**Background**

Job shops that weld brackets, frames and tanks in small batches need a floor-standing six-axis arc-welding robot, complete with stand, torch and wire supply. They run it themselves on two shifts and pay for its repairs.

**Goals**

- Carry 6 kg at the tool flange, torch included, with its centre of mass up to 100 mm ahead of the flange and 100 mm beside its axis.
- Reach 1.4 m from the upright axis to the wrist's centre.
- Lay a straight seam 700 mm long, centred 1,150 mm in front of the upright axis and 800 mm above the floor.
- Swing 150° each way, to reach a nozzle cleaner behind.
- Turn the three main axes at 130°/s or more, and the wrist's at 250°/s or more.
- Repeat within ±0.1 mm.

**Constraints**

- Tool flange to ISO 9409-1-40-4-M6. Wire is 1.2 mm steel on 15 kg spools, 300 mm across with a 52 mm bore.
- Welding at 350 A, 60% duty. The robot's supply is 220 V single phase, 3 kVA.
- The foot stands within 700 mm square. The whole machine, with a full spool, weighs at most 350 kg.
- A main axis that runs away at full speed must be stopped mechanically, at the cost of cheap pieces only.
- A torch that strikes a fixture must stop the robot.
- Neither a power cut nor routine service may lose the joint positions.
- Spatter and grinding dust must stay out of drives and wiring.
- 300 a year, at a factory cost below 12,000 dollars without control cabinet and welding power source.
- The maker is a small robot builder with machining, sheet-metal, welding, moulding and paint shops nearby, and foundries, forges, gear cutters and drive suppliers on call.

**Design reasoning**

## What full stretch asks of the shoulder

The links follow from the reach. J2 lies 170 mm ahead of J1, the lower arm is 610, and the forearm is 635 long and 130 above J3. Stretched, that gives 170 + 610 + √(635² + 130²) = 1,428 mm.

A 660 mm pedestal puts J2 1,080 above the floor. With the torch pointing down at the seam, the wrist's centre is about 890 ahead of J1 and 1,240 high. At a seam's end it is about 800 from J2, well inside the 1,258 available.

The worst holding load is J2 at full stretch, about 380 N m by estimate. For shaking I take 3 g: 6 × 9.81 × 3 ≈ 180 N at the flange.

## Where the torch cable, the feeder and the weight go

| Choice | Taken | Alternative, and why it loses |
|---|---|---|
| Torch cable | outside a solid wrist | Through the wrist, a 24 mm cable needs a unit like J4's: 29 bore, 110 flange. J6's flange is 73. |
| Wire feeder | on the elbow, 0.71 m of cable to the torch | From the floor the wire is pushed more than 2 m. The elbow place costs J2 about 65 N m at full stretch (9 kg at 0.74 m). |
| Lower arm | one-sided, on the reducers' own bearings | A fork needs a second bearing and line-bored seats at each joint. |
| J2 balance | none | A balancer adds wearing parts, and J2's 412 N m rating is 8% above the estimated 380. Should the weighed arm need more, J2 gets a balancer or a larger drive. |
| J1 motor | beside the axis, with a hollow reducer | On the axis it would block the harness. |
| Link castings | sand cast | A 60,000 dollar die would add 200 dollars to each of the first year's 300 arms. |

The cost aim decides the last row and favours the solid wrist. It also keeps belts, pulleys, motors and reducers to bought sizes.

## Six axes against their drives

| Axis | Needed, N m | Rated / peak, N m | Reducer | Speed; motor rpm / limit |
|---|---|---|---|---|
| J1 | about 490 to accelerate | 460 / 1,225 | hollow cycloidal 50C | 150°/s; 3,020 / 4,000 |
| J2 | 380 held, about 740 accelerating | 412 / 1,029 | cycloidal 40E | 150°/s; 3,025 / 4,000 |
| J3 | about 120 held | 167 / 412 | cycloidal 20E | 175°/s; 3,530 / 5,000 |
| J4 | 14 | 44 / 127 | hollow strain wave 25 | 300°/s; 5,000 / 6,000 |
| J5 | 14 | 22 / 66 | strain wave 17 | 300°/s; 5,000 / 6,000 |
| J6 | 5.9 | 7 / 23 | strain wave 14 | 500°/s; 4,170 / 6,000 |

J1 accelerates roughly 56 kg m² to 2.62 rad/s in 0.3 s. J5 holds 58.9 N at √(200² + 100²) = 224 mm, plus the hand. J6 holds 58.9 N at 100 mm. J3's size 20E at J2 would fail, with 167 N m against 380.

J1's pinion and gear (21 and 78 teeth, module 2) with the 32.54:1 reducer give 121:1. J4 adds a 2:1 belt to its 50:1 unit. The two wrist motors lie back in the forearm, and 1:1 belts bring their drive to the J5 axis. J6 goes on through a mitre pair, so it turns with J5 and the controller corrects it.

## Iron below, aluminium where it swings

J2 has 32 N m to spare, which is 3.3 kg at 1 m. The three outer links are therefore aluminium. The base and turret move little weight outward, and the 350 kg limit leaves room for iron there.

| Pieces | Material | Process, and what it asks |
|---|---|---|
| Pedestal: plates, column, 8 gussets | mild steel S235 | laser cut or sawn, welded; the top is faced to 18 mm afterwards |
| Base; turret | cast iron; ductile iron | sand cast, milled; 1.25° draft, 3 mm stock on machined faces |
| Lower arm, elbow, forearm | A356, T6 from the foundry | cored sand castings; windows let the cores out and the harness in |
| Harness, elbow and forearm covers | A356 | sand cast, milled |
| J1 gear, pinion | 16MnCr5 | hobbed, hardened, ground |
| Wrist body, J4 flange, bearing housing, sensor adapter | 6061-T6 | turned, then milled or drilled |
| Trunnion, bevel shaft, tool flange, J1 cable tube | C45 | turned |
| Torch stay, saddle, cap | 6061-T6 | milled |
| Connector and motor plates, battery lid; spool bracket | S235 | laser cut; the bracket also bent |
| Feeder plate, loom lid | 6061-T6 | laser cut |

The J2 reducer's seat and its motor's seat are cut in one clamping. In the lower arm, six M14 screws hold the J2 output and six M10 the J3 output, on hardened washers that spread their load over the aluminium.

## Stops that are cheaper than castings

J1 and J2 may each bring about 260 J to a stop, by estimate. J1's tab meets a 24 mm mild steel pin with a polyurethane ring. The pin is meant to bend, and one set screw frees it. J2's two dogs carry polyurethane buffers 32 mm across and 32 high, and J3 has two of 28 by 10. All these stops act 2° beyond the controlled range, and the buffers screw in by their studs.

J3's buffers are sized only for its drive's peak torque with the forearm's weight, 6 kN. What a runaway at 175°/s brings must be worked out before release, and higher buffers fitted if these or the cast stop can't bear it.

## Twelve leads through J1, four through J4

The harness rises through a 42 mm tube in J1, with 40 mm bushes at its ends. It is clamped 0.4 m apart there, so 165° becomes about 410° per metre. The wrist's leads are clamped 0.34 m apart across J4, so 180° becomes about 530°. Robot leads made for 540° per metre cover both, but J4's by only 2%.

Between turret and elbow the eight leads for J3 to J6 run in a 28 mm conduit, through and over the lower arm. Every lead ends in a keyed plug. Conduit fittings and clamps open, so the harness goes in ready-made.

The welding wire is live back to its spool. The hub, the wire inlet's bushes and the feeder's stand-offs therefore insulate it from the arm.

Two lithium cells hold the turn counts of J1 to J4. They face a lid in the connector plate and are changed with the cabinet on. The J5 and J6 encoders count turns without a battery, because a new J4 belt means unplugging them.

## Building it and opening it again

1. Weld the pedestal and machine its top.
2. Screw the J1 reducer into the turret, join it to the base, fit tube and clamps, and bolt the base down.
3. Add the J1 and J2 drives, then the lower arm.
4. Build the elbow on the bench and screw it to the arm, then add the forearm, built the same way.
5. Draw in the harness, and close clamps and covers.
6. Add spool, feeder, shock sensor and torch, and set the zeros by their notches and J5's pin.

The drives' dowels are pressed in while an anvil can back the piece that holds them, which spares the reducers' bearings. A 40 mm hole in the elbow reaches J4's belt. A new J4 belt means drawing out the wrist's leads.

While a wrist axis has no belt, its motor's brake holds one pulley. The other is held through the joint, by J5's pin or by a steel key laid across the two zero notches of J4 or J6. Both keys come with the robot; J6's bridges its reducer's flange, and their legs taper so that they sit tight. Should 0.05 mm of slack remain, the pulley turns 0.05 / 64 rad × 50 = 2° in J4, 0.05 / 33 rad × 50 = 4° in J6 and 0.05 / 44 rad × 100 = 7° in J5. Half a tooth is 5° in J4 and 11° in the other two, so the new belt finds the old teeth.

## Check against the brief

| Target | Verdict |
|---|---|
| 6 kg at the stated offset | met at J3 to J6, with 16% in hand at J6; to be tested at J2, whose 8% rests on estimated masses |
| Reach 1.4 m | met, 1,428 mm |
| Seam 700 mm long | met, wrist at about 800 of 1,258 mm |
| Swing 150° | met, 165° |
| Speeds | met, 150°/s at least on the main axes against 130, 300°/s on the wrist's against 250 |
| ±0.1 mm | to be tested |
| Flange, spool | met; the spool's 52 mm bore goes on a 50.5 mm hub, and its 300 mm into a cover 316 inside; the flange is 72 mm across, where a tool that centres on the rim wouldn't fit, so its front 6 mm are turned to the standard's 50; that leaves (50 − 42 − 6) / 2 = 1 mm outside the M3 heads' counterbores, which is enough, as the heads press on the floors and not on this wall |
| 350 A at 60% | to be tested; the torch is rated 350 A, and the 70 mm² cable bears 355 A without a break |
| 220 V, 3 kVA | to be tested over a welding cycle |
| Foot in 700 mm square | met, 600 mm |
| 350 kg | met by estimate, 308 kg |
| Runaway stop | missed in the poses named below; to be tested in all others, once J3's energy is worked out |
| Torch collision | to be tested; a shock sensor opens the stop circuit |
| Positions kept | met in a power cut and a change of cells; open for a change of a wrist belt, which frees a motor from its joint, until pin and keys are drawn: with the brake they are to keep both pulleys within half a tooth, and the J5 and J6 encoders, unplugged for J4's belt, need no battery; their price is to be asked |
| Spatter and dust; two-shift life | to be tested |
| 12,000 dollars | not costed, so quotes for drives, castings and feeder are needed before release; served by sand castings, bought drives, a solid wrist and one cover pattern for both sides of the forearm |

I accept the first of these; the other two stay open:

- The outside torch cable narrows J5 to about 60° up and 90° down, and J4 and J6 together to 180° each way.
- The leads through J4 work close to their twist limit. Their maker must confirm their life there on two shifts, or J4's range must shrink.
- The conduit bends to about R 47 with J3 fully raised, which suits a rare pose and not every cycle. J3 must rise less or the conduit take a wider bow, unless the makers of conduit and leads allow that radius in constant use.

One I don't accept: folded right back, the links can meet the turret, base or pedestal and the feeder can strike J1's motor, and stretched out and lowered the links can meet the floor, so the controller must bar those poses, and it can't when an axis runs away. J2's and J3's stops must move in until links and feeder clear all of these at every pair of angles; how far has to be worked out, and it costs room near the foot and behind the turret.

Not yet in the model that follows: the narrower travel of shoulder and elbow, which holds up its release, and J5's 4 mm pin and the two keys for J4 and J6, which have still to be drawn.

design.py (build123d, millimetres) builds the pieces and their assembly, and ends with product, the parts list, where each made piece names the folder of its shop programs. Its other words: bodies: what moves as one, the first standing still; joins: how the copies of a body hold; joints: a tree, each at 0 in the pose drawn; holds_by: the pair that keeps a setting, or hand, or load; couples: gears, screws, belts and cables; cables: drawn only; order: each copy with the way it comes from, and how far; show: about six seconds of the product at work; stands: false if it is held, hung or bolted down; mounted: what a wall, door or bench holds; yearly: how many are made in a year; spec: the ratings, loads, sizes and flows of such a product; drives: what moves each axis; tools: tool points with their payload; unit: two parts of one bought reducer or screw. Part 1 of 5:

FILE: design.py
"""Six-axis MIG welding arm, 6 kg and 1.4 m, on its pedestal, with wire spool, feeder and torch."""

import math
from bisect import bisect
from functools import cache
from itertools import accumulate
from typing import NamedTuple

from build123d import *


X, Y, Z, O = Vector(1, 0, 0), Vector(0, 1, 0), Vector(0, 0, 1), Vector(0, 0, 0)
ADD, CUT, KEEP = Mode.ADD, Mode.SUBTRACT, Mode.INTERSECT

# ---------------------------------------------------------------- axes
STAND_H = 660
J2_OUT, J2_UP = 170, 420
ARM_L = 610
J4_UP = 130
FOREARM_L = 635
HAND_L = 100
J2 = Vector(J2_OUT, 0, J2_UP)  # from the middle of the feet
J3 = Vector(0, 0, ARM_L)  # from J2
J4 = Vector(0, 0, J4_UP)  # from J3

# ---------------------------------------------------------------- shop standards
DRAFT = 1.25
STOCK = 3  # on machined faces of castings
LEAD = 0.5  # chamfer at seats and spigots
PLAY, WIDE_PLAY = 0.04, 0.12  # a spigot under its seat; the two of J1's reducer, which centre no shaft rigidly
DOWEL_PLAY, CLOSE_PLAY = 0.05, 0.02  # of a hole that slides over a dowel: where a pilot centres the joint; where two dowels alone locate it
GAP = 0.1  # between the parts of a bought unit
PITCH = {3: 0.5, 4: 0.7, 5: 0.8, 6: 1, 8: 1.25, 10: 1.5, 14: 2, 16: 2, 32: 1.5}
TAP_DRILL = {3: 2.5, 4: 3.3, 5: 4.2, 6: 5, 8: 6.8, 10: 8.5, 14: 12, 16: 14, 32: 30.5}
CLEAR = {3: 3.4, 4: 4.5, 5: 5.5, 6: 6.6, 8: 9, 10: 11, 14: 15.5, 16: 18}
SINK = {3: 6, 4: 8, 5: 10, 6: 11, 8: 15, 10: 26, 14: 37}  # M10 and M14 with their washers
WASHER = {5: (5.3, 10, 1), 10: (10.5, 25, 4), 14: (15, 36, 6)}  # ISO 7089 and DIN 7349: bore, outside, thickness
HEAD = {3: (5.5, 2.5), 4: (7, 3), 5: (8.5, 4), 6: (10, 5), 8: (13, 6), 10: (16, 8), 14: (21, 12), 16: (24, 14)}  # ISO 4762: head, key
MARK_W, MARK_DEPTH, MARK_L = 6, 2, 8  # notches on both sides of a joint line up at its zero
BUFFER_D, BUFFER_H, BUFFER_STUD = 28, 10, 10
DOG_BUFFER_D, DOG_BUFFER_H = 32, 32  # on J2's two dogs
GASKET_T, GASKET_GAP = 1.5, 1.3  # flat rubber, as cut and as squeezed
J1_STOP = 167  # each way, where the turret's tab meets the stop pin's ring
J2_STOPS, J3_STOPS = (-77, 157), (-172, 82)  # where a dog meets a buffer
OVERRUN = 2  # from the end of the controller's range to there


# ---------------------------------------------------------------- sketches and features
def square_to(way, at=O):
    """The plane through at that faces way."""
    across = Y if abs(way.X) > 0.9 else X
    return Plane(at, x_dir=across - way * across.dot(way), z_dir=way)


def along(way, at=O):
    """The plane in which a profile (radius, distance along way) is drawn."""
    across = square_to(way).x_dir
    return Plane(at, x_dir=across, z_dir=across.cross(way))


def outline(points, plane=Plane.XY):
    """A sketch through corners (u, v), or (u, v, radius) where they are rounded."""
    face = Face(Wire.make_polygon([p[:2] for p in points]))
    for radius in sorted({p[2] for p in points if len(p) > 2}):
        spots = [Vector(p[:2]) for p in points if p[2:] == (radius,)]
        face = face.fillet_2d(radius, [v for v in face.vertices() if any((Vector(v) - s).length < 1e-6 for s in spots)])
    return plane * (face if face.normal_at().Z > 0 else -face)


def oblong(u0, u1, v0, v1, radius=0, plane=Plane.XY):
    return outline([(*p, radius) if radius else p for p in ((u0, v0), (u1, v0), (u1, v1), (u0, v1))], plane)


def disc(d, plane=Plane.XY, at=(0, 0)):
    return plane * Pos(*at) * Face(Wire.make_circle(d / 2))


def belted(a, ra, b, rb, plane=Plane.XY):
    """Two circles and the tangents that join them."""
    a, b = Vector(a), Vector(b)
    way, turn = (b - a).normalized(), math.degrees(math.acos((ra - rb) / (b - a).length))
    left, right = way.rotate(Axis.Z, turn), way.rotate(Axis.Z, -turn)
    return plane * Face(Wire([
        Edge.make_three_point_arc(a + left * ra, a - way * ra, a + right * ra), Edge.make_line(a + right * ra, b + right * rb),
        Edge.make_three_point_arc(b + right * rb, b + way * rb, b + left * rb), Edge.make_line(b + left * rb, a + left * ra)]))


def bent(points, t, r, plane):
    """The section of a sheet t thick whose middle runs through points, with right-angled bends of inner radius r."""
    points = [Vector(p) for p in points]
    ways = [(b - a).normalized() for a, b in zip(points, points[1:])]
    sides = []
    for side in (1, -1):
        off = [w.rotate(Axis.Z, 90 * side) * t / 2 for w in ways]
        bends = [(*tuple(p + a + b)[:2], r if u.cross(v).Z * side > 0 else r + t) for p, a, b, u, v in zip(points[1:], off, off[1:], ways, ways[1:])]
        sides += [tuple(points[0] + off[0])[:2], *bends, tuple(points[-1] + off[-1])[:2]][::side]
    return outline([tuple(round(v, 6) for v in p) for p in sides], plane)


def spin(profile, way=Z, at=O, mode=ADD):
    """Revolves a profile (radius, distance along way) in the piece that is being built."""
    return revolve(outline(profile, along(way, at)), Axis(at, way), mode=mode)


def barrel(d, a, b, way=Z, at=O, mode=ADD):
    """A cylinder from a to b along way."""
    return extrude(disc(d, square_to(way, at + way * a)), b - a, mode=mode)


def block(x0, x1, y0, y1, z0, z1, radius=0, mode=ADD, taper=0):
    return extrude(oblong(x0, x1, y0, y1, radius, Plane.XY.offset(z0)), z1 - z0, taper=taper, mode=mode)


def steps(*rings):
    """Profile corners for (diameter, from, to) rings, one after the other."""
    return [p for d, a, b in rings for p in ((d / 2, a), (d / 2, b))]


def groove(outside, d, a, b, way=Z):
    """Sinks a round face to d, from a to b."""
    spin(steps((outside, a, b), (d, b, a)), way, mode=CUT)


def broken(profile, *corners, size=LEAD):
    """The profile with a chamfer at the corners of these numbers."""
    out = []
    for k, p in enumerate(profile):
        near = [(Vector(profile[j % len(profile)][:2]) - Vector(p[:2])).normalized() * size for j in (k - 1, k + 1)]
        out += [(p[0] + n.X, p[1] + n.Y) for n in near] if k in corners else [p]
    return out


def circle(way, at, pcd, count, start=0):
    plane = square_to(way, at)
    return [plane.from_local_coords(Vector(pcd / 2, 0).rotate(Axis.Z, start + 360 * k / count)) for k in range(count)]


def grid(xs, ys, zs):
    return [Vector(x, y, z) for x in xs for y in ys for z in zs]


def both(size, middle=0):
    return middle - size, middle + size


def slope(run):
    return run * math.tan(math.radians(DRAFT))


class Holes(NamedTuple):
    """Equal holes. way points out of the metal; thread is the tapped length; sink is the diameter and depth of a counterbore for the screw's head."""
    way: Vector
    at: list
    d: float
    depth: float
    blind: bool = False
    thread: float = 0
    sink: tuple = ()
    reamed: bool = False
    point: float = 140  # of the drill

    def profile(self):
        core = TAP_DRILL[self.d] if self.thread and self.blind else self.d
        rings = [(self.sink[0], STOCK, -self.sink[1])] if self.sink else []
        top = rings[0][2] if rings else 0.2
        rings += [(self.d, top, -self.thread), (core, -self.thread, -self.depth)] if core < self.d else [(self.d, top, -self.depth)]
        return [(0, rings[0][1]), *steps(*rings), (0, -self.depth - self.blind * core / 2 / math.tan(math.radians(self.point / 2)))]

    def cutters(self):
        one = Solid.revolve(outline(self.profile(), Plane.XZ), 360, Axis.Z)
        return [square_to(self.way, p) * one for p in self.at]

    def moved(self, by):
        return self._replace(at=[p + by for p in self.at])

    def heads(self):
        """Where the heads of their screws bear."""
        return [Location(square_to(self.way, p - self.way * (self.sink[1] if self.sink else 0))) for p in self.at]

    def threads(self):
        return [{"male": False, "d": self.d, "pitch": PITCH[self.d], "from": list(p), "to": list(p - self.way * self.thread)} for p in self.at]


def clear(way, at, size, depth, sink=0):
    return Holes(way, at, CLEAR[size], depth, sink=(SINK[size], sink) if sink else ())


def tapped(way, at, size, length, through=False):
    return Holes(way, at, size, length if through else length + 3 * PITCH[size], not through, length)


def under(holes, size, length, through=False, skip=0):
    """The tapped holes that take the screws of a set of clearance holes."""
    return tapped(holes.way, [p - holes.way * (holes.depth + skip) for p in holes.at], size, length, through)


class Dowel(NamedTuple):
    """Pins that stand half in each of two pieces; way points from the first to the second."""
    way: Vector
    at: list
    d: float
    length: float

    def holes(self, side, through=0, play=0):
        """The reamed holes in the first piece (side 1) or the second (-1): blind, or through so much metal."""
        return Holes(self.way * side, self.at, self.d + play, through or self.length / 2 + 1.5, not through, reamed=True)

    def moved(self, by):
        return self._replace(at=[p + by for p in self.at])

    def places(self, frame):
        return [frame * Location(square_to(self.way, p - self.way * self.length / 2)) for p in self.at]


class Seat(NamedTuple):
    """A round recess with a lead-in; rise is the stock above its mouth."""
    way: Vector
    at: Vector
    d: float
    depth: float
    lead: float = LEAD
    rise: float = 0.2

    def cutters(self):
        r = self.d / 2
        mouth = [(r + self.lead, self.rise), (r + self.lead, 0), (r, -self.lead)] if self.lead else [(r, self.rise)]
        return [Solid.revolve(outline([(0, self.rise), *mouth, (r, -self.depth), (0, -self.depth)], along(self.way, self.at)), 360, Axis(self.at, self.way))]


class Flat(NamedTuple):
    """A milled face about at: size is (d,) or (u, v); rise is the stock on it."""
    way: Vector
    at: Vector
    size: tuple
    rise: float = STOCK + 3

    def outline(self, radius=0):
        plane = square_to(self.way, self.at)
        return disc(self.size[0], plane) if len(self.size) == 1 else oblong(*both(self.size[0] / 2), *both(self.size[1] / 2), radius, plane)

    def cutters(self):
        return [Solid.extrude(self.outline(), self.way * self.rise)]


class Pocket(NamedTuple):
    """A milled pocket: floor is its outline, where it lies."""
    way: Vector
    floor: Face
    depth: float

    def cutters(self):
        return [Solid.extrude(self.floor, self.way * self.depth)]


class Mark(NamedTuple):
    """A zero notch: a slot that the cutter, coming down along way, runs from at, on its floor, toward out."""
    way: Vector
    at: Vector
    out: Vector
    run: float
    rise: float

    def cutters(self):
        return [Solid.extrude(belted((0, 0), MARK_W / 2, (self.run, 0), MARK_W / 2, Plane(self.at, x_dir=self.out, z_dir=self.way)), self.way * self.rise)]


def rim_mark(way, at, out, radius, length=MARK_L):
    """The zero notch in the rim of a round face about at."""
    return Mark(way, at - way * length + out * (radius - MARK_DEPTH + MARK_W / 2), out, MARK_DEPTH, length + 0.5)


def buffer_tap(at, turn=0):
    """For a buffer that faces along X, turned about Y."""
    return tapped(X.rotate(Axis.Y, turn), [at], 6, BUFFER_STUD + 1)


def beside(tap, across, ahead=0, stop=0):
    """Corners (x, z) on the face that carries a buffer; with ahead and stop, on the dog that meets it at that angle of the joint."""
    spots = [(tap.at[0] + tap.way * ahead + Y.cross(tap.way) * s).rotate(Axis.Y, -stop) for s in across]
    return [(p.X, p.Z) for p in spots]


def machine(*features):
    """Cuts flats, seats and holes from the piece that is being built."""
    for feature in features:
        add(feature.cutters(), mode=CUT)


def even(rows, count):
    """Rows at even steps, on curves that pass through the given ones and never overshoot them."""
    spans = [b[0] - a[0] for a, b in zip(rows, rows[1:])]
    rates = [[(v - u) / h for u, v in zip(a, b)] for a, b, h in zip(rows, rows[1:], spans)]
    slopes = [rates[0], *([2 * p * q / (p + q) if p * q > 0 else 0 for p, q in zip(a, b)] for a, b in zip(rates, rates[1:])), rates[-1]]
    out = []
    for i in range(count):
        s = rows[0][0] + i * sum(spans) / (count - 1)
        k = min(max(bisect([r[0] for r in rows], s) - 1, 0), len(spans) - 1)
        t, h = (s - rows[k][0]) / spans[k], spans[k]
        out.append([(1 + 2 * t) * (1 - t) ** 2 * a + t * (1 - t) ** 2 * h * p + t * t * (3 - 2 * t) * b + t * t * (t - 1) * h * q
                    for a, b, p, q in zip(rows[k], rows[k + 1], slopes[k], slopes[k + 1])])
    return out


def section(x, z0, z1, y0, y1, n0, n1):
    """A link's outline across X. Each side leans in from the parting at y = 0; n is 2 for an ellipse and more for a fuller side."""
    z, half, edges = (z0 + z1) / 2, (z1 - z0) / 2, []
    for wide, power in ((y0, n0), (y1, n1)):
        lean = slope(abs(wide))
        turns = [k * math.pi / 400 for k in range(401)]
        rise = [abs(math.sin(t)) ** (2 / power) if 0 < k < 400 else 0 for k, t in enumerate(turns)]
        fine = [Vector(x, wide * r, z + (half - lean * r) * math.copysign(abs(math.cos(t)) ** (2 / power), math.cos(t))) for t, r in zip(turns, rise)]
        run = [0, *accumulate((b - a).length for a, b in zip(fine, fine[1:]))]
        spots = [(bisect(run, s := run[-1] * k / 12) - 1, s) for k in range(1, 12)]
        points = [fine[0], *(fine[i] + (fine[i + 1] - fine[i]) * ((s - run[i]) / (run[i + 1] - run[i])) for i, s in spots), fine[-1]]
        ways = [Vector(0, way * wide, -lean).normalized() * (run[-1] / 12) for way in (1, -1)]
        edges.append(Edge.make_spline(points, ways, parameters=list(range(13)), scale=False))
    return Face(Wire(edges))


def sections(rows, wall=0, count=12):
    return [section(x, z0 + wall, z1 - wall, y0 + wall, y1 - wall, n0, n1) for x, z0, z1, y0, y1, n0, n1 in even(rows, count)]


def drafted(face, y0, y1, mode=ADD):
    """Extrudes a sketch that lies on the parting y = 0 to both sides, with draft."""
    face = face if face.normal_at().Y > 0 else -face
    extrude(face, y1, taper=DRAFT, mode=mode)
    extrude(-face, -y0, taper=DRAFT, mode=mode)


def gable(way, at, half, length, pull=Y):
    """Gives draft to the face that looks along way: it falls from a ridge on the parting, through at, to both sides."""
    side = [(-half, -slope(half)), (0, 0), (half, -slope(half)), (half, 10), (-half, 10)]
    extrude(outline(side, Plane(at, x_dir=pull, z_dir=pull.cross(way))), length / 2, both=True, mode=CUT)


# ---------------------------------------------------------------- bought drives, catalogue sizes
class Servo(NamedTuple):
    """A housed servo motor. Its flange face is z = 0, its shaft points to +z, and its leads leave toward +x."""
    side: float
    flange: float
    pilot: float
    pilot_l: float
    pcd: float
    screw: int
    shaft: float
    shaft_l: float
    shoulder: float  # of the shaft, from the flange
    key: float  # 0: a flat
    stator_l: float
    brake_l: float
    encoder_l: float
    end_screw: int = 0  # thread in the shaft's end
    ring: float = 0  # bore of the O-ring in the flange
    socket_rise: float = 0

    def bolts(self):
        return clear(-Z, circle(Z, -Z * self.flange, self.pcd, 4, 45), self.screw, self.flange)

    def taps(self, way, at, length, through=False):
        return tapped(way, circle(way, at, self.pcd, 4, 45), self.screw, length, through)

    def end_tap(self):
        return tapped(Z, [Z * self.shaft_l], self.end_screw, 21)

    def outlets(self):
        """The power socket, on the brake, and the encoder's."""
        back, out = self.stator_l + self.brake_l, self.side / 2 + self.socket_rise
        return Vector(out, 0, self.brake_l / 2 - back), Vector(out, 0, -back - self.encoder_l / 2)


SERVO_130 = Servo(130, 12, 110, 6, 145, 8, 22, 55, 10, 6, 118, 42, 28, 8, 118)
SERVO_80 = Servo(80, 8, 70, 5, 90, 6, 19, 35, 6, 6, 96, 36, 40, 6, 73, 8)
SERVO_60 = Servo(60, 7, 50, 3, 70, 5, 14, 30, 3, 0, 62, 30, 24)
SERVO_40 = Servo(40, 5, 30, 2.5, 46, 4, 8, 25, 2.5, 0, 52, 27, 19)
ROUND_PLUGS, PLUG_L, SOCKET_L = ((23, 27), (17, 21)), 50, 16  # thread and outside of the 130 motors' power and encoder plugs
PLUG_NOSES, PLUG_NOSE_L, PLUG_BODY = (9, 7), 4, (18, 12, 9)  # the smaller motors' angled power and encoder plugs
LATCH, LATCH_AT = 0.35, 2.4  # their barb, and how deep in the socket it catches
CORD, RING_GROOVE = 2, (2.7, 1.5)  # O-rings; their groove's width and depth squeeze them by a quarter
RING_CORNER = 2.7  # chamfer that squeezes one into a corner
THIN_CORD, THIN_GROOVE = 1.5, (2, 1.25)  # on the trunnion's short spigot
FLAT = 0.5  # depth of a shaft's flat

# ---------------------------------------------------------------- pedestal
FLOOR_W, TOP_W, PLATE_T = 600, 385, 16
TOP_T, TOP_STOCK = 18, 2  # faced after welding
COLUMN_W, COLUMN_T, COLUMN_R = 300, 8, 20  # its top weld runs along the flats and stops 20 short of the corners, clear of the tapped holes
COLUMN_H = STAND_H - PLATE_T - TOP_T
TOP_HOLE = 180
ANCHOR_D, ANCHOR_PCD = 22, 490
GUSSET_L, GUSSET_LAND, GUSSET_T, GUSSET_OUT = 150, 35, 12, 120

# ---------------------------------------------------------------- base: origin under the middle of the feet
BOLT_SQUARE = 300
FOOT_W, FOOT_T, FOOT_WAIST, EAR_W, EAR_RUN = 376, 20, 340, 70, 26
DRUM_D, DRUM_H, DRUM_BORE = 282, 228, 252
DECK_UNDER, DECK_TOP = 131, 155
BOX_BACK, BOX_W, BOX_H, BOX_WALL, BOX_LIP = -236, 214, 168, 10, 16
HATCH = (-86, 86, 22, 146)  # y and z of the opening behind the connector plate
J1_TUBE_D, J1_TUBE_BORE = 50, 42
J1_SEAL, TUBE_SEAL = (230, 260, 15), (J1_TUBE_D, 60, 7)  # DIN 3760 lip seals
SLEEVE_BORE, SLEEVE_L = J1_SEAL[0] - 0.6, 22  # the lip of J1's seal runs on a ground sleeve, which is driven on over retaining compound
SEAL_LEAD = (223, 30)  # the land under the sleeve begins at this diameter, and rises at this angle
TUBE_BUSH = (40, 20, 52, 2)  # at both ends of the tube: bore, length, flange and its thickness
TUBE_BUSH_D, TUBE_BUSH_DEPTH = 44, 19  # the bored seat that each is pressed into

# hollow cycloidal reducer, size 50C
J1_FOOT, J1_FLANGE, J1_TOP = 150, (180, 200), 218
J1_CARRIER_D, J1_BODY_D, J1_FLANGE_D = 176, 182, 222
J1_CARRIER_BOLTS = clear(-Z, circle(Z, Z * DECK_UNDER, 125, 9), 10, J1_FOOT - DECK_UNDER)
J1_CARRIER_TAPS = under(J1_CARRIER_BOLTS, 10, 19)
J1_DOWEL = Dowel(Z, circle(Z, Z * J1_FOOT, 125, 1, 20), 8, 20)
J1_DOWEL_HOLE = J1_DOWEL.holes(1, play=DOWEL_PLAY)  # in the base
J1_CASE_BOLTS = clear(-Z, circle(Z, Z * J1_FLANGE[0], 208, 8, 22.5), 8, J1_FLANGE[1] - J1_FLANGE[0])
J1_RATIO = 32.54

# spur stage of J1
MODULE, GEAR_TEETH, PINION_TEETH, BACKLASH = 2, 78, 21, 0.08
GEAR_Z, GEAR_W, GEAR_BORE = 265, 18, 66
GEAR_BOLTS = clear(Z, circle(Z, Z * GEAR_W, 82, 6), 5, GEAR_W)
PINION_W, PINION_L, PINION_HUB = 24, 46, 36
J1_BEARING, J1_BEARING_Z = (60, 65, 78, 10), 295  # 6812 above the gear: bore, inner ring, outside, width
SEAT_TIGHT = 0.012  # of a bearing's fast ring: m5 on a journal, N7 in a bore

FOOT_BOLTS = Holes(Z, grid(both(BOLT_SQUARE / 2), both(BOLT_SQUARE / 2), [FOOT_T]), CLEAR[16], FOOT_T, sink=(28, 2))
JACK_TAPS = tapped(Z, grid(both(115), both(BOLT_SQUARE / 2), [FOOT_T]), 10, FOOT_T, True)
FOOT_DOWELS = Dowel(Z, circle(Z, O, 312, 2, 45), 12, 24)  # locate the robot on its pedestal
RIB_X, RIB_W, RIB_TOP, DRAIN_Z = 145, 52, 214, 62  # up the front of the drum, with J1's drain plug near its foot
DUCT_X, DUCT_W = 115, 24  # a second rib, inside, carries the grease down to that plug
DRAIN_DUCT = Holes(Z, [Vector(DUCT_X, 0, DECK_TOP)], 11, DECK_TOP - DRAIN_Z + 7, True, point=118)
DRAIN_HOLE = Holes(X, [Vector(RIB_X - slope(DRAIN_Z - FOOT_T), 0, DRAIN_Z)], 10, RIB_X - DUCT_X - 1, True, 14)
DECK_HOLES = tapped(Z, circle(Z, Z * DECK_TOP, 216, 4, 45), 10, DECK_TOP - DECK_UNDER + STOCK, True)  # hold the casting on the mill, and are then plugged
TUBE_FLANGE_D, TUBE_FLANGE_T = 76, 5
TUBE_BOLTS = clear(-Z, circle(Z, Z * (DECK_UNDER - TUBE_FLANGE_T), 64, 4), 4, TUBE_FLANGE_T)
TUBE_TAPS = under(TUBE_BOLTS, 4, 9)
EARTH_TAP = tapped(-Z, [Vector(-33, -33, DECK_UNDER)], 5, 11)
STOP_PIN_D, STOP_PIN_SUNK, STOP_PIN_TOP = 24, 36, 213  # J1's stop: a mild steel pin that bends in a crash, and is then changed
STOP_RING = (32, 40, 14)  # polyurethane, on its head: bore, outside, height
STOP_BOSS_BACK, STOP_BOSS_W = -190, 56  # carries it under the roof of the connector box
SILL, LINTEL = BOX_WALL + 4, DECK_UNDER - 12  # of the opening from the box to the drum
BASE_CLAMP, BASE_CLAMP_BORE = Vector(-140, -36, 42), 27  # its lining squeezes the harness beyond the service loop
BOX_TOP = BOX_H - 2
BASE_CLAMP_BOLT = clear(-Z, [Vector(BASE_CLAMP.X, BASE_CLAMP.Y, 0)], 5, SILL, 6)
STOP_PIN_HOLE = Holes(Z, [Vector(-160, 0, BOX_TOP)], STOP_PIN_D, STOP_PIN_SUNK + 1, True, reamed=True, point=118)
STOP_GROOVE = (STOP_PIN_D - 3, 5, 12)  # for its set screw: diameter, from, to
STOP_PIN_TAP = tapped(-X, [Vector(STOP_BOSS_BACK, 0, BOX_TOP - STOP_PIN_SUNK + sum(STOP_GROOVE[1:]) / 2)], 6, 20, True)
PANEL_T = 5
PANEL_X = BOX_BACK - GASKET_GAP - PANEL_T
PANEL = (-101, 101, 8, 160)
PANEL_BOLTS = clear(-X, grid([PANEL_X], both(94), [30, 84, 138]), 5, PANEL_T)
PANEL_TAPS = under(PANEL_BOLTS, 5, 11, skip=GASKET_GAP)
BASE_SOLE = Flat(-Z, Vector(-28, 0, 0), (460, 400))
BASE_RIM = Flat(Z, Z * DRUM_H, (DRUM_D,))
BASE_BACK = Flat(-X, Vector(BOX_BACK, 0, BOX_H / 2), (BOX_W + 10, BOX_H + 16), 10)
DRUM_SEAL_SEAT = Seat(Z, Z * DRUM_H, J1_SEAL[1], J1_SEAL[2], 1)
CARRIER_SEAT = Seat(Z, Z * DECK_TOP, J1_CARRIER_D, DECK_TOP - J1_FOOT)
DECK_FACE = Seat(-Z, Z * (DECK_UNDER - STOCK), 150, STOCK, 0)
TUBE_SEAT = Seat(-Z, Z * DECK_UNDER, J1_TUBE_D, DECK_TOP - DECK_UNDER, RING_CORNER)
BASE_MARK = rim_mark(Z, Z * DRUM_H, Y, DRUM_D / 2 - slope(DRUM_H - FOOT_T))

# ---------------------------------------------------------------- turret: the base's origin
TURRET_D, TURRET_TOP, TURRET_EDGE = 256, 315, 12
BRIM_D, BRIM_Z = 274, (230, 242)
BRIM_PAD_X, BRIM_PAD_TOP = (30, 84), 249  # a raised land on the near side
CHAMBER_D, CHAMBER_Z = 228, (244, 294)
PAD_Z = 318
J1_MOTOR = Vector(-MODULE * (GEAR_TEETH + PINION_TEETH) / 2, 0, PAD_Z)
TAIL_X, TAIL_W, TAIL_Z = -172, 138, 246
TAIL_FLOOR = 10  # left as cast, well below the pinion and its washer
CROSS_X, CROSS_Y = (-34, 46), (-128, 112)  # pad for the harness cover and the spool bracket
HOUSING_D, HOUSING_Y = 208, (-42, 58)
NECK = [(40, 300), (40, 250), (158, 240), (200, 304), (250, 356), (J2_OUT, J2_UP), (72, 400), (62, 330)]  # x, z
NECK_Y = (-38, 54)
NECK_POCKET = [(124, 258, 8), (156, 258, 8), (186, 304, 8), (124, 314, 8)]
LEDGE_X, LEDGE_W, LEDGE_Z = (100, 162), 150, (219, 245)
TAB_X, TAB_W, TAB_Z = (147, 167), 32, 186
LUG_Y, LUG_SPAN = -106, (10, 16)  # J2's stop, with a pad on its front; it reaches so far in and out from where the dogs' buffers land
LUG_BACK, LUG_TAP = buffer_tap(J2 + Vector(-32, -90, -113.5), -156), buffer_tap(J2 + Vector(12, -90, -117))  # only the front is tapped
CREST_X, CREST_Y, CREST_Z = (112, 166), (-28, 50), 533

# cycloidal reducer, size 40E: distances along y
J2_FACE, J2_FLANGE, J2_BACK = -92, (-64, HOUSING_Y[0]), -20
J2_OUTPUT_D, J2_BODY_D, J2_FLANGE_D, J2_NOSE = 134, 160, 190, -84
J2_MOTOR_Y, J2_WELL_D = 10, 186
J2_CASE_BOLTS = clear(-Y, circle(Y, Y * J2_FLANGE[0], 175, 16), 8, J2_FLANGE[1] - J2_FLANGE[0])
J2_RATIO = 121

J1_CASE_TAPS = under(J1_CASE_BOLTS, 8, 17)
J1_MOTOR_TAPS = SERVO_130.taps(Z, J1_MOTOR, 16)
J2_CASE_TAPS = tapped(-Y, [J2 + p for p in under(J2_CASE_BOLTS, 8, 16).at], 8, 16)
J2_MOTOR_TAPS = SERVO_130.taps(Y, J2 + Y * J2_MOTOR_Y, 16)
CREST_TAPS = tapped(Z, grid([sum(CREST_X) / 2], both(20, sum(CREST_Y) / 2), [CREST_Z]), 8, 15)  # for lifting eyes
LEDGE_HOLES = Holes(-Z, grid([125], both(67), [LEDGE_Z[0]]), 9, LEDGE_Z[1] - LEDGE_Z[0] + STOCK)  # hold the casting on the mill
FIXTURE_HOLES = Holes(Z, grid([TAIL_X + 12], both(37), [PAD_Z]), 9, PAD_Z - TAIL_Z)  # hold the casting on the mill
FIXTURE_SINKS = Holes(Z, FIXTURE_HOLES.at, 16, 8, True, point=118)
GREASE_PORTS = [tapped(Y, [Vector(0, TURRET_D / 2 + 1, 270)], 8, 17, True), tapped(-X, [Vector(TAIL_X, 0, 276)], 8, 18, True),
                Holes(-X, [J2 + Vector(-HOUSING_D / 2, -13, 0)], 8, 46, True, 14)]

# harness cover and spool bracket, on the turret's pad
HOOD_X, HOOD_Y, HOOD_SOLE, HOOD_TOP = (-33.5, 34), (-110, 50), PAD_Z + GASKET_GAP, 393
HOOD_T, HOOD_FOOT, HOOD_FOOT_T = 5, 14, 6
HOOD_ROOM = [(29, -105), (29, 40), (-29, 40), (-29, -20), (-25, -60), (-25, -105)]  # x, y; the walls are thicker at the gland and the grommet
HOOD_BOLTS = clear(Z, grid(both(22), (HOOD_Y[0] - 7, HOOD_Y[1] + 7), [HOOD_SOLE + HOOD_FOOT_T + 1.5]), 5, HOOD_FOOT_T + 1.5, 1.5)
HOOD_TAPS = under(HOOD_BOLTS, 5, 10, skip=GASKET_GAP)
GLAND_M, GLAND = 32, Vector(HOOD_X[0], -86, 362)
GLAND_TAP = tapped(-X, [GLAND], GLAND_M, 11, True)
OUTLET, OUTLET_D, OUTLET_L = Vector(0, HOOD_Y[1] - 3, 358), 46, 7  # the last M23 plug passes beside the leads that are already in
OUTLET_LEADS = [(-7, 5, 10), (-10, -7, 6), (7, 5, 10), (10, -7, 6)]  # x, z and diameter of J1's and J2's power and encoder leads in the grommet
OUTLET_OVER, GROMMET_OVER = 2.2, 1.6  # this grommet and the elbow's are so much wider than their holes, which press their slits shut
HOOD_FACE = Flat(-Z, Vector(0, sum(HOOD_Y) / 2, HOOD_SOLE), (90, 200))
HOOD_BACK = Flat(-X, Vector(HOOD_X[0], sum(HOOD_Y) / 2, (HOOD_SOLE + HOOD_TOP) / 2), (200, 84))
OUTLET_SEATS = Seat(Y, OUTLET + Y * 3, OUTLET_D + 7, 3, 0), Seat(Y, OUTLET, OUTLET_D, OUTLET_L + 3)
TOP_CLAMP_Z, TOP_CLAMP_FOOT = (PAD_Z + 5, PAD_Z + 15), 8  # holds the harness over the middle of J1's tube
TOP_CLAMP_BOLTS = clear(Z, grid(both(14), [-42], [PAD_Z + TOP_CLAMP_FOOT]), 5, TOP_CLAMP_FOOT)
TOP_CLAMP_TAPS = under(TOP_CLAMP_BOLTS, 5, 10)
BRACKET_T, BRACKET_R, BRACKET_X, BRACKET_Y = 8, 10, (-30, 44), (66, 210)
BRACKET_BOLTS = clear(Z, grid([-14, 28], [78, 100], [PAD_Z + BRACKET_T]), 8, BRACKET_T)
BRACKET_TAPS = under(BRACKET_BOLTS, 8, 14)
SPOOL = Vector(82, BRACKET_Y[1], 387)
SPOOL_SPOTS, HUB_FOOT_D = circle(Y, O, 56, 3, 90), 16
SPOOL_BOLTS = clear(-Y, [SPOOL + p - Y * BRACKET_T for p in SPOOL_SPOTS], 8, BRACKET_T)
DRUM_R, DRUM_SEAM, DRUM_END, DRUM_WALL, DRUM_EDGE, CATCH_TURN = 163, 58, 135, 3, 22, 45  # the spool's cover, from the bracket
REEL_D, REEL_Y, REEL_BORE = 300, (15, 118), 52  # wire spool D300
REEL_PIN = Holes(-Y, [Vector(44.5, REEL_Y[0], 0)], 10, 14)  # its driving hole, EN ISO 544
SPINDLE_FLANGE, HUB_FLANGE = (76, DRUM_WALL, 8), (110, 10, REEL_Y[0])  # diameter, from, to: the hub's plastic flange covers the spindle's steel one
WIRE_SLOT = (80, (-36, 30))  # in the cover: as wide as the wire wanders, and in z from a full spool's wire to an empty one's
GUIDE, GUIDE_HOLE, GUIDE_TAB = Vector(-203, SPOOL.Y + sum(REEL_Y) / 2, 528), 18.4, (44, 20)  # the wire's inlet, over the middle of the winding; the tab's width, and its length beyond the hole
INLET_LEAN = 42  # it points at the middle of the winding: the wire arrives within 5 degrees from a full and an empty spool
INLET_WAY, TAB_WAY = Z.rotate(Axis.Y, -INLET_LEAN), X.rotate(Axis.Y, -INLET_LEAN)


def by_tab(side, up):
    """A point (x, z) in line with one edge of the inlet's tab, so far above its face."""
    p = GUIDE + TAB_WAY * side * GUIDE_TAB[0] / 2 + INLET_WAY * up
    return p.X, p.Z


TAB_ROOT = -BRACKET_T - BRACKET_R
BUSH_D, BUSH_L, BUSH_FLANGE = 18, 3.5, (26, 3)  # two bushes keep the live wire's inlet off the bracket
BRACKET_PLATE = [(BRACKET_X[0], 336), (BRACKET_X[1], 336), (BRACKET_X[1], 346), (128, 346, 36), (128, 432, 36), (0, 432), by_tab(1, -52), by_tab(1, TAB_ROOT), by_tab(-1, TAB_ROOT), (*by_tab(-1, -76), 20), (BRACKET_X[0], 372)]  # x, z
TURRET_SOLE = Flat(-Z, Z * J1_FLANGE[1], (J1_SEAL[0] + 10,), J1_FLANGE[1] - TAB_Z + 0.5)
J1_CASE_SEAT = Seat(-Z, Z * J1_FLANGE[1], J1_BODY_D, J1_TOP - J1_FLANGE[1] + 4, 1)
TURRET_PADS = [Flat(Z, Vector(-96, 0, PAD_Z), (164, TAIL_W + 12)), Flat(Z, Vector(sum(CROSS_X) / 2, sum(CROSS_Y) / 2, PAD_Z), (84, 260))]
CREST_FACE = Flat(Z, Vector(sum(CREST_X) / 2, sum(CREST_Y) / 2, CREST_Z), (66, 90))
J1_MOTOR_SEAT = Seat(Z, J1_MOTOR, SERVO_130.pilot, PAD_Z - CHAMBER_Z[1] + 1)
TUBE_SEAL_SEAT = Seat(Z, Z * PAD_Z, TUBE_SEAL[1], TUBE_SEAL[2])
J1_BEARING_SEAT = Seat(-Z, Z * CHAMBER_Z[1], J1_BEARING[2], J1_BEARING_Z + J1_BEARING[3] + 1 - CHAMBER_Z[1])  # the outer ring floats
SEAL_LAND_D = SLEEVE_BORE + 0.08
SEAL_RAMP = (SEAL_LAND_D - SEAL_LEAD[0]) / 2 / math.tan(math.radians(SEAL_LEAD[1]))
J2_FRONT = Flat(-Y, J2 + Y * HOUSING_Y[0], (HOUSING_D + 2,), STOCK + 1)
J2_CASE_SEAT = Seat(-Y, J2 + Y * HOUSING_Y[0], J2_BODY_D, J2_BACK - HOUSING_Y[0] + 2, 1)
J2_WELL = Seat(Y, J2 + Y * (J2_MOTOR_Y + STOCK), J2_WELL_D - 4, STOCK, 0)
J2_MOTOR_SEAT = Seat(Y, J2 + Y * J2_MOTOR_Y, SERVO_130.pilot, 20)
J2_MARK_WAY = -X
TURRET_MARKS = [rim_mark(-Z, Z * BRIM_Z[0], Y, BRIM_D / 2), rim_mark(-Y, J2 + Y * HOUSING_Y[0], J2_MARK_WAY, HOUSING_D / 2 - slope(-HOUSING_Y[0]))]

# ---------------------------------------------------------------- lower arm: origin on J2
HUB2_R, HUB3_R, ARM_EDGE = 88, 67, 11
ARM_FLANK = [(74, 97), (63, 145), (55, 205), (52, 270), (50, 390), (51, 460), (57, 525)]  # half width, z
ARM_OUTER = [(-186, -100), (-192, 0), (-213, 100), (-235, 200), (-240, 300), (-235, 396), (-207, 519), (-173, 610), (-156, 690)]  # y, z
ARM_INNER = [(-104, -100), (-106, 0), (-116, 55), (-139, 105), (-151, 180), (-157, 320), (-146, 459), (-131, 560), (-126, 690)]
ARM_CROWN = 2500  # radius of both sides, beyond their draft
ARM_ROOM = [(108, 61, -203, -151), (150, 52, -214, -157), (205, 45, -225, -162), (300, 42, -230, -167), (396, 41, -225, -163), (460, 42, -213, -156), (506, 45, -201, -149)]  # z, half width, y0, y1
HUB2_Y, HUB3_Y = -77, -120
DISH2_Y, DISH3_Y = -135, -156  # floors of the two recesses
DISH_RAMP = (62, 82)  # the lower floor rises to the upper one's level
POST_D, POST_L, CONDUIT_D = 12, 30, 28
HOLDER_RISE, HOLDER_REACH, HOLDER_FOOT = 20, 25, 6  # a conduit holder's ring, from its foot and from its screw
HOLDER_X = -8
POST_TAPS = tapped(-Y, grid([HOLDER_X + HOLDER_REACH], [DISH3_Y], [92, 521]), 5, 13)
WINDOW2 = ((0, 2), 67, (0, 118), 37)
WINDOW3 = ((0, 499), 28, (0, ARM_L + 2), 52)
BOSS_Z, BOSS_Y, BOSS_L, BOSS_W = (222, 424), -243, 66, 34
DOG_ROOT, DOG_R, DOG_Y, BACK_DOG_Z = 40, 130, (-109, -75), (24, 68)  # J2's two dogs, each with a buffer
DOG_TAPS = [tapped(-face.way.rotate(Axis.Y, -stop), [(face.at[0] - J2 + face.way * (pad + DOG_BUFFER_H)).rotate(Axis.Y, -stop)], 6, BUFFER_STUD + 2)
            for face, pad, stop in zip((LUG_BACK, LUG_TAP), (0, BUFFER_H), J2_STOPS)]
FORE_DOG = [(4, 80), (4, 146), (0, 148), (-22, 140), (-60, 54)]  # x, z
DOG_FACE = beside(DOG_TAPS[1], (40, -40))
DOG_NOTCH = Pocket(Y, outline([(*p, 9) for p in (*DOG_FACE, (36, DOG_FACE[1][1]), (36, DOG_FACE[0][1]))], Plane.XZ.offset(116)), 43)  # the forward buffer's seat, with room for it to bulge
STOP_Y, STOP_Z, STOP_R, STOP_TURN = (-146, -91), (-106, -76), 91, 45  # J3's stop, from J3; its rear buffer stands so far round
STOP_TAPS = [buffer_tap(Vector(BUFFER_H, -105, -STOP_R).rotate(Axis.Y, STOP_TURN), STOP_TURN + 180), buffer_tap(Vector(29, -105, -STOP_R))]

# cycloidal reducer, size 20E: distances along y
J3_FACE, J3_FLANGE, J3_BACK = -124, (-102, -82), -62
J3_OUTPUT_D, J3_BODY_D, J3_FLANGE_D, J3_NOSE = 105, 124, 145, -118
J3_MOTOR_Y, J3_WELL_D = -38, 120
J3_CASE_BOLTS = clear(-Y, circle(Y, Y * J3_FLANGE[0], 135, 16), 6, J3_FLANGE[1] - J3_FLANGE[0])
J3_RATIO = 121

J2_HUB_BOLTS = clear(-Y, circle(Y, Y * DISH2_Y, 88, 6), 14, J2_FACE - DISH2_Y, 15 + WASHER[14][2])
J3_HUB_BOLTS = clear(-Y, circle(Y, J3 + Y * DISH3_Y, 68, 6), 10, J3_FACE - DISH3_Y, 11 + WASHER[10][2])
J2_DOWEL, J3_DOWEL = Dowel(Y, circle(Y, Y * J2_FACE, 88, 1, 30), 10, 24), Dowel(Y, circle(Y, J3 + Y * J3_FACE, 68, 1, 30), 8, 20)
HUB_DOWEL_HOLES = [Seat(Y, pin.at[0], pin.d + DOWEL_PLAY, pin.holes(1).depth) for pin in (J2_DOWEL, J3_DOWEL)]
HUB_PORTS = [tapped(-Y, [Y * DISH2_Y], 10, J2_FACE - DISH2_Y, True), tapped(-Y, [J3 + Y * DISH3_Y], 10, J3_FACE - DISH3_Y, True)]  # grease inlets
HUB_ROOMS = [Holes(Y, [at], 22, 6, True, point=118) for at in (Y * J2_FACE, J3 + Y * J3_FACE)]  # spread the grease
HUB2_FACE = Flat(Y, Y * HUB2_Y, (2 * HUB2_R + 8,), STOCK + 1)
HUB2_SKIRT = Seat(Y, Y * HUB2_Y, J2_BODY_D + 4, HUB2_Y - J2_NOSE + 2)
HUB2_SEAT = Seat(Y, Y * (J2_NOSE - 2), J2_OUTPUT_D, J2_NOSE - 2 - J2_FACE)
HUB3_FACE = Flat(Y, J3 + Y * HUB3_Y, (2 * -STOP_Z[1] - 2,), STOP_Y[1] - HUB3_Y + 1)
HUB3_SEAT = Seat(Y, J3 + Y * HUB3_Y, J3_OUTPUT_D, HUB3_Y - J3_FACE)
BOSS_FACES = [Flat(-Y, Vector(0, BOSS_Y, z), (BOSS_L + 8, BOSS_W + 8)) for z in BOSS_Z]
OVAL_L, OVAL_W, OVAL_T, OVAL_PITCH = 60, 26, 2, 36
BOSS_TAPS = tapped(-Y, grid(both(OVAL_PITCH / 2), [BOSS_Y], BOSS_Z), 5, 10)
ARM_MARKS = [rim_mark(Y, Y * HUB2_Y, J2_MARK_WAY, HUB2_R + 1), rim_mark(Y, J3 + Y * HUB3_Y, -X, HUB3_R + 0.5)]

# ---------------------------------------------------------------- elbow: origin on J3
ELBOW_BACK, ELBOW_FRONT, ELBOW_WALL = 5, 148, 7
ELBOW_ROWS = [(-1, 23, 182, -84, 93, 1.7, 6), (45, 36, 194, -80, 93, 1.85, 5), (85, 48, 199, -75, 91, 2, 3.8), (120, 55, 201, -72, 83, 2, 2.7), (153, 58, 201, -71, 73.5, 2, 2)]  # x, z0, z1, y0, y1, fullness of each side
ELBOW_BARREL_D = 154
WEB = [(-74, 68, 64), (-74, -78, 68), (40, -78, 70), (144, 46, 30), (144, 104, 8), (70, 104, 8), (20, 68, 20)]
WEB_Y = (-62, 40)
WEB_ROOM = [(66, -35, 3), (128, 39, 4), (128, 53, 4), (94, 60), (94, 100), (66, 100)]
WALL_X = 98  # back of the wall that carries J4's reducer
J3_DOG_Y, J3_DOG_ROOT = -118, WEB_Y[0] + 4  # one dog meets both of J3's buffers

J3_DOG_FACES = [beside(tap, across, BUFFER_H - slope(J3_DOG_ROOT - tap.at[0].Y), stop) for tap, across, stop in zip(STOP_TAPS, ((22, -13), (16, -28)), J3_STOPS)]
J3_DOG = [J3_DOG_FACES[0][0], (*J3_DOG_FACES[0][1], 3), (106, 42, 10), (*J3_DOG_FACES[1][0], 3), J3_DOG_FACES[1][1]]  # x, z
SADDLE_X, SADDLE_W, SADDLE_Z = (46, 126), 62, 203
BADGE = Vector(98, -62, 172)
REAR_OPENING = (-22, 82, 80, 162)  # y and z
CAP_FLANGE, CAP_MOUTH, CAP_END = (-38, 87, 72, 170), (-26, 86, 76, 166), (-14, 84, 78, 162)  # the rear cover
CAP_L, CAP_T, CAP_WALL = 63, 6, 4
CAP_BOLTS = clear(-X, [Vector(ELBOW_BACK - CAP_L, y, z) for y, z in ((-32, 84), (-32, 158), (81, 78), (81, 164))], 4, CAP_L, CAP_L - CAP_T)
CAP_TAPS = under(CAP_BOLTS, 4, 8)
CAP_FACE = Flat(X, Vector(ELBOW_BACK, 25, 121), (140, 110))
ELBOW_REAR = Pocket(-X, oblong(-44, 104, 71, 195, 11, Plane.YZ.offset(ELBOW_BACK)), 6)
INLET_TAP = tapped(Y, [Vector(97, WEB_Y[1], 29)], GLAND_M, 12, True)  # for the conduit's elbow
GROMMET_HOLE = Holes(Y, [Vector(77, WEB_Y[1], -4)], 22, 12)
GROMMET_LEADS = [(-2, -3.5, 8), (2.5, 4.5, 6)]  # x, z and diameter of J3's power and encoder leads
HAND_HOLE, HAND_BOSS = Holes(Y, [Vector(76, 94, 118)], 40, 18), 54  # to lay J4's belt on its pulley and feel its tension
ELBOW_CLAMP, WRIST_CLAMP_BORE, ELBOW_CEILING = J4 + X * 56, 13, SADDLE_Z - 20  # its lining squeezes the wrist's leads behind J4's tube
ELBOW_CLAMP_BOLT = clear(Z, [Vector(ELBOW_CLAMP.X, 0, SADDLE_Z)], 5, SADDLE_Z - ELBOW_CEILING, 6)
COUPLING_X, COUPLING_D = (-2, 20, 42), 20  # the wrist's loom unplugs here
HOLDER_TAP = tapped(-Y, [Vector(134, WEB_Y[0], 84)], 5, 9)
HOLDER_TURN = 25  # of the elbow's conduit holder about its screw, so that its ring looks over J3's dog
HOLDER_WAY, HOLDER_UP = X.rotate(Axis.Y, HOLDER_TURN), Z.rotate(Axis.Y, HOLDER_TURN)
HOLDER_RING = HOLDER_TAP.at[0] - HOLDER_UP * HOLDER_REACH - Y * HOLDER_RISE
J3_GREASE = Holes(-X, [Vector(-ELBOW_BARREL_D / 2, -58, -13)], 6, 45, True, 12)

# hollow strain-wave unit, size 25: distances along x
J4_BACK, J4_FLANGE, J4_FACE = 106, (124, 140), 152
J4_OUTPUT_D, J4_BODY_D, J4_FLANGE_D, J4_SHAFT_D, J4_BORE = 86, 90, 110, 38, 29
J4_CASE_BOLTS = clear(X, circle(X, X * J4_FLANGE[1], 102, 12, 15), 4, J4_FLANGE[1] - J4_FLANGE[0])
J4_RATIO = 50
J4_MOTOR = Vector(66, 48, 114)
J4_PLATE_T = 5
J4_POSTS = [Vector(J4_MOTOR.X + J4_PLATE_T, y, z) for y, z in ((50, 153), (6, 90))]
J4_POST_D = 14

J3_CASE_TAPS = under(J3_CASE_BOLTS, 6, 17)
J3_MOTOR_TAPS = SERVO_80.taps(Y, Y * J3_MOTOR_Y, 14)
J4_CASE_TAPS = tapped(X, [J4 + p for p in under(J4_CASE_BOLTS, 4, 11).at], 4, 11)
J4_POST_TAPS = tapped(-X, J4_POSTS, 5, 13)
SADDLE_TAPS = tapped(Z, grid([60, 110], both(20), [SADDLE_Z]), 6, 12)
BADGE_TAPS = tapped(-Y, [BADGE + X * s for s in both(OVAL_PITCH / 2)], 5, 10)
J3_FRONT = Flat(-Y, Y * J3_FLANGE[1], (ELBOW_BARREL_D + 2,), J3_FLANGE[1] - J3_DOG_Y + 1)
J3_CASE_SEAT = Seat(-Y, Y * J3_FLANGE[1], J3_BODY_D, J3_BACK - J3_FLANGE[1] + 2, 1)
J3_WELL = Seat(Y, Y * (J3_MOTOR_Y + STOCK), J3_WELL_D - 10, STOCK, 0)
J3_MOTOR_SEAT = Seat(Y, Y * J3_MOTOR_Y, SERVO_80.pilot, 18)
ELBOW_FACE = Flat(X, J4 + X * ELBOW_FRONT, (160,), 8)
J4_RECESS = Seat(X, J4 + X * ELBOW_FRONT, J4_FLANGE_D + 4, ELBOW_FRONT - J4_FLANGE[0])
J4_CASE_SEAT = Seat(X, J4 + X * J4_FLANGE[0], J4_BODY_D, J4_FLANGE[0] - J4_BACK + 1)
SADDLE_FACE = Flat(Z, Vector(sum(SADDLE_X) / 2, 0, SADDLE_Z), (92, 74))
BADGE_ENDS = [(BADGE.X + s, BADGE.Z) for s in both((OVAL_L - OVAL_W) / 2)]
BADGE_FACE = Pocket(-Y, belted(BADGE_ENDS[0], OVAL_W / 2 + 2, BADGE_ENDS[1], OVAL_W / 2 + 2, Plane.XZ.offset(-BADGE.Y)), STOCK + 3)
POST_FACES = [Flat(-X, p, (J4_POST_D + 2,)) for p in J4_POSTS]
ELBOW_MARKS = [rim_mark(-Y, Y * J3_FLANGE[1], -X, ELBOW_BARREL_D / 2 - 0.5), rim_mark(X, ELBOW_FACE.at, -Y, 70)]

# ---------------------------------------------------------------- forearm: origin at the wrist's centre
J4_DISC = (150, 164, 167)  # back, face and spigot of the J4 flange, from J3
ROOT_X = J4_DISC[1] - FOREARM_L
ROOT_D, ROOT_T, ROOT_BORE = 134, 12, 84
FOREARM_WALL = 6
FOREARM_ROWS = [(-462, -54, 54, -54, 54, 2, 2), (-430, -51, 51, -52, 52, 2, 2), (-350, -45, 45, -46, 46, 2, 2), (-260, -39, 39, -40, 40, 2, 2), (-205, -39, 39, -43, 43, 2.4, 2.4), (-160, -42, 42, -53, 53, 3.6, 3.6), (-130, -42, 42, -54, 54, 4, 4)]
COLLAR_ROWS = [(-463, -54.5, 54.5, -54.5, 54.5, 2, 2), (-418, -52, 52, -53, 53, 2, 2), (-414, -48, 48, -49, 49, 2, 2)]  # a step round the root
FORK_R, FORK_BACK, FORK_NOSE = 44, -140, 5  # centres of the round ends
FORK_GAP, FORK_SIDE = 38, 58  # half widths
J5_RANGE, SWING_R = 120, 41
J5_MOTOR_X, J6_MOTOR_X, WRIST_MOTOR_Y, WRIST_PLATE_T = -92.5, -140, 44, 5
BAY_X, BAY_Z, BAY_LEDGE, BAY_R = (-166, -70), 22, 10, 37
BAY = [(-171, -19), (-152, -35), (-66, -35), (-66, 35), (-152, 35), (-171, 19)]  # x, z of the pocket under a cover
BELT_WAY = (-76, -24, 17, 52)  # from x, to x, half height, floor

# strain-wave unit, size 17: distances along y
J5_FACE, J5_NOSE, J5_FLANGE = 27, 31, (47, 53)
J5_OUTPUT_D, J5_BODY_D, J5_FLANGE_D = 44, 63, 79
J5_RATIO = 100


def tine_bolts(side):
    return clear(Y * side, circle(Y, Y * side * J5_FLANGE[1], 71, 6), 4, J5_FLANGE[1] - J5_FLANGE[0])


ROOT_BOLTS = clear(X, circle(X, X * (ROOT_X + ROOT_T), 120, 8, 22.5), 5, ROOT_T)
ROOT_FACE = Flat(-X, X * ROOT_X, (ROOT_D + 6,))
ROOT_LAND = 110  # the screws' heads bear outside it
ROOT_SEAT = Seat(-X, X * ROOT_X, ROOT_BORE, 4)
ROOT_DOWEL = Dowel(X, circle(X, X * ROOT_X, 120, 1), 4, 14)
FOREARM_CLAMP = X * -228  # holds the wrist's leads ahead of their twist; it stands on a lid in the far side, and comes out with it to be opened or shut
LOOM_LID, LOOM_LID_T, LOOM_PITCH, LOOM_WINDOW, LOOM_PAD_Y = (72, 50), 3, (60, 36), (48, 34), 48
LOOM_BOLTS = clear(Y, grid(both(LOOM_PITCH[0] / 2, FOREARM_CLAMP.X), [LOOM_PAD_Y + LOOM_LID_T], both(LOOM_PITCH[1] / 2)), 4, LOOM_LID_T)
LOOM_TAPS = under(LOOM_BOLTS, 4, 8.5)
FOREARM_CLAMP_BOLT = clear(Y, [FOREARM_CLAMP + Y * (LOOM_PAD_Y + LOOM_LID_T)], 5, LOOM_LID_T)
FINGER_HOLES = [Seat(Z, Vector(x, y, 41.5), 30, 10) for x, y in ((J5_MOTOR_X - 4, -18), (J6_MOTOR_X + 1, 18))]  # in the top, over the two power plugs
FINGER_SEATS = [Seat(Z, hole.at + Z * 4, hole.d + 9, 4, 0) for hole in FINGER_HOLES]
ZERO_PIN, ZERO_PIN_D = Vector(42.5, 0, 12), 4  # a pin passes through the tine into the wrist at J5's zero
TINE_PIN_HOLE = Holes(Y, [ZERO_PIN + Y * FORK_SIDE], ZERO_PIN_D, FORK_SIDE - FORK_GAP, reamed=True)
PLUG_WAYS = [Pocket(Y * side, oblong(*xs, 14, 34, 5, Plane.XZ.offset(-side * (WRIST_MOTOR_Y - BAY_LEDGE - 1))), FORK_SIDE - WRIST_MOTOR_Y + BAY_LEDGE + 2)
             for side, xs in ((1, (-156, -126)), (-1, (-116, -79)))]  # a finger reaches the encoder plug of the other side's motor here
COVER_SPOTS = [(FORK_NOSE + FORK_R - 4.5, 0), (FORK_BACK - FORK_R + 5.5, 0), *((x, z) for x in (-46, -118) for z in both(FORK_R - 5.5))]  # x, z
COVER_H, COVER_WALL, COVER_RIM, COVER_LEAN, COVER_EDGE = 19, 3.5, 9, 12, 4
COVER_SEAT, NOTCH_W = 10, 6.4
COVER_BOLTS = clear(Z, [Vector(x, z, COVER_SEAT) for x, z in COVER_SPOTS], 3, COVER_SEAT)
COVER_NOTCHES = [Pocket(Z, belted((x, z), NOTCH_W / 2, (x, z + math.copysign(8, z)) if z else (x + math.copysign(8, x), z), NOTCH_W / 2, Plane.XY.offset(COVER_SEAT)), COVER_H - COVER_SEAT + 1) for x, z in COVER_SPOTS]
COVER_FACE = Flat(-Z, X * (FORK_BACK + FORK_NOSE) / 2, (250, 100))


class Cheek(NamedTuple):
    """What is machined on one side of the forearm."""
    face: Flat
    recess: Seat
    bore: Seat
    bolts: Holes
    bay: Pocket
    belt_way: Pocket
    motor: Vector
    plate: Holes
    cover: Holes


def cheek(side, motor_x):
    way, motor = Y * side, Vector(motor_x, side * WRIST_MOTOR_Y, 0)
    return Cheek(Flat(way, Vector((FORK_BACK + FORK_NOSE) / 2, side * FORK_SIDE, 0), (250, 100)),
                 Seat(way, way * FORK_SIDE, J5_FLANGE_D + 1, FORK_SIDE - J5_FLANGE[0], 0),
                 Seat(way, way * J5_FLANGE[0], J5_BODY_D, J5_FLANGE[0] - FORK_GAP + 1),
                 under(tine_bolts(side), 4, J5_FLANGE[0] - FORK_GAP, True),
                 Pocket(way, outline([(*p, 9) for p in BAY], Plane.XZ.offset(-motor.Y)), FORK_SIDE - WRIST_MOTOR_Y + 1),
                 Pocket(way, oblong(*BELT_WAY[:2], *both(BELT_WAY[2]), 9, Plane.XZ.offset(-side * BELT_WAY[3])), FORK_SIDE - BELT_WAY[3] + 1), motor,
                 tapped(way, [motor + Z * z for z in both(28)], 4, BAY_LEDGE, True),
                 tapped(way, [Vector(x, side * FORK_SIDE, z) for x, z in COVER_SPOTS], 3, 8))


CHEEKS = cheek(1, J5_MOTOR_X), cheek(-1, J6_MOTOR_X)

# J4's flange and cable tube: origin on the J4 axis, above J3
DISC_D, J4_TUBE_D, J4_TUBE_BORE, J4_TUBE_BACK = 134, 27, 22, 72
DISC_BORE, BARB_X, BARB_D = 28, 156, 28.7  # the tube snaps in behind a step of the bore
DISC_BOLTS = clear(X, circle(X, X * J4_DISC[2], 66, 8), 5, J4_DISC[2] - J4_FACE, 6)
DISC_TAPS = tapped(X, [p + X * (FOREARM_L - ROOT_T) for p in ROOT_BOLTS.at], 5, J4_DISC[1] - J4_DISC[0], True)
J4_DOWEL = Dowel(X, circle(X, X * J4_FACE, 66, 1, 22.5), 4, 14)
DISC_PIN_HOLES = [Holes(X, [Vector(x, p.Y, p.Z)], 4, depth, reamed=True) for p, x, depth in ((J4_DOWEL.at[0], J4_DISC[2], J4_DISC[2] - J4_FACE), (ROOT_DOWEL.at[0], J4_DISC[1], J4_DISC[1] - J4_DISC[0]))]
DISC_MARK = rim_mark(X, X * J4_DISC[1], -Y, DISC_D / 2, J4_DISC[1] - J4_DISC[0] + 0.5)

# HTD 5M belt drives, 9 wide. A pulley is hub, flange and teeth, from z = 0 up.
BELT_PITCH, BELT_W, BELT_T, PITCH_LINE = 5, 9, 1.6, 0.57
GROOVE_R, GROOVE_DEPTH, GROOVE_FLARE, GROOVE_TIP = 1.6, 2.2, 6, 0.45  # ISO 13050 H5M
PULLEY_HUB, PULLEY_FLANGE, PULLEY_L = 6, 7, 17
WRIST_PULLEY, J4_SMALL_PULLEY, J4_LARGE_PULLEY = (16, 8, 18), (18, 14, 24), (36, J4_SHAFT_D, 50)  # teeth, bore, hub
WRIST_TEETH_Y, J4_TEETH_X = 55, 81  # where the teeth begin

# ---------------------------------------------------------------- wrist: origin at its centre
WRIST_D, WRIST_FRONT, WRIST_FLAT, WRIST_HEEL, WRIST_FLAT_R = 74, 74, 29, 38, 33
WRIST_STEP, WRIST_STEP_R = 33.5, 58  # a second flat passes the cast insides of the tines
WRIST_BORE, WRIST_WALL = 38, 20  # the bore along J5, and where it ends
J5_PCD, J5_RING = 27, 35  # of the output's screws and dowels; the O-ring round them
J5_OUTPUT_BOLTS = clear(-Y, circle(Y, Y * WRIST_WALL, J5_PCD, 6, 30), 5, J5_FACE - WRIST_WALL)
BONDED_SEAL = (5.7, 10, 1)  # under each of their heads, so that no grease gets to the joint face
J5_DOWELS = Dowel(Y, circle(Y, Y * (J5_FACE + 1), J5_PCD, 2), 5, 10)  # 4 in the wrist and 6 in the reducer
J5_DOWEL_HOLES = [Holes(way, [p - Y for p in J5_DOWELS.at], J5_DOWELS.d + play, depth, True, reamed=True) for way, play, depth in ((Y, 0, 4.6), (-Y, DOWEL_PLAY, 6))]  # both blind; the reducer is ordered with the wider pair
WRIST_SIDE_BORE = Seat(-Y, -Y * WRIST_FLAT, WRIST_BORE, WRIST_FLAT + WRIST_WALL)
WRIST_PILOT = Seat(Y, Y * WRIST_FLAT, J5_OUTPUT_D, WRIST_FLAT - J5_FACE)
WRIST_PIN_HOLE = Holes(Y, [ZERO_PIN + Y * WRIST_STEP], ZERO_PIN_D, 6, True, reamed=True)
WRIST_PORTS = [Holes(way, [X * 8 + way * WRIST_D / 2], 6, 21, True, 11) for way in (Z, -Z)]  # inlet and outlet for the mitre gears' 25 ml of NLGI 00 grease
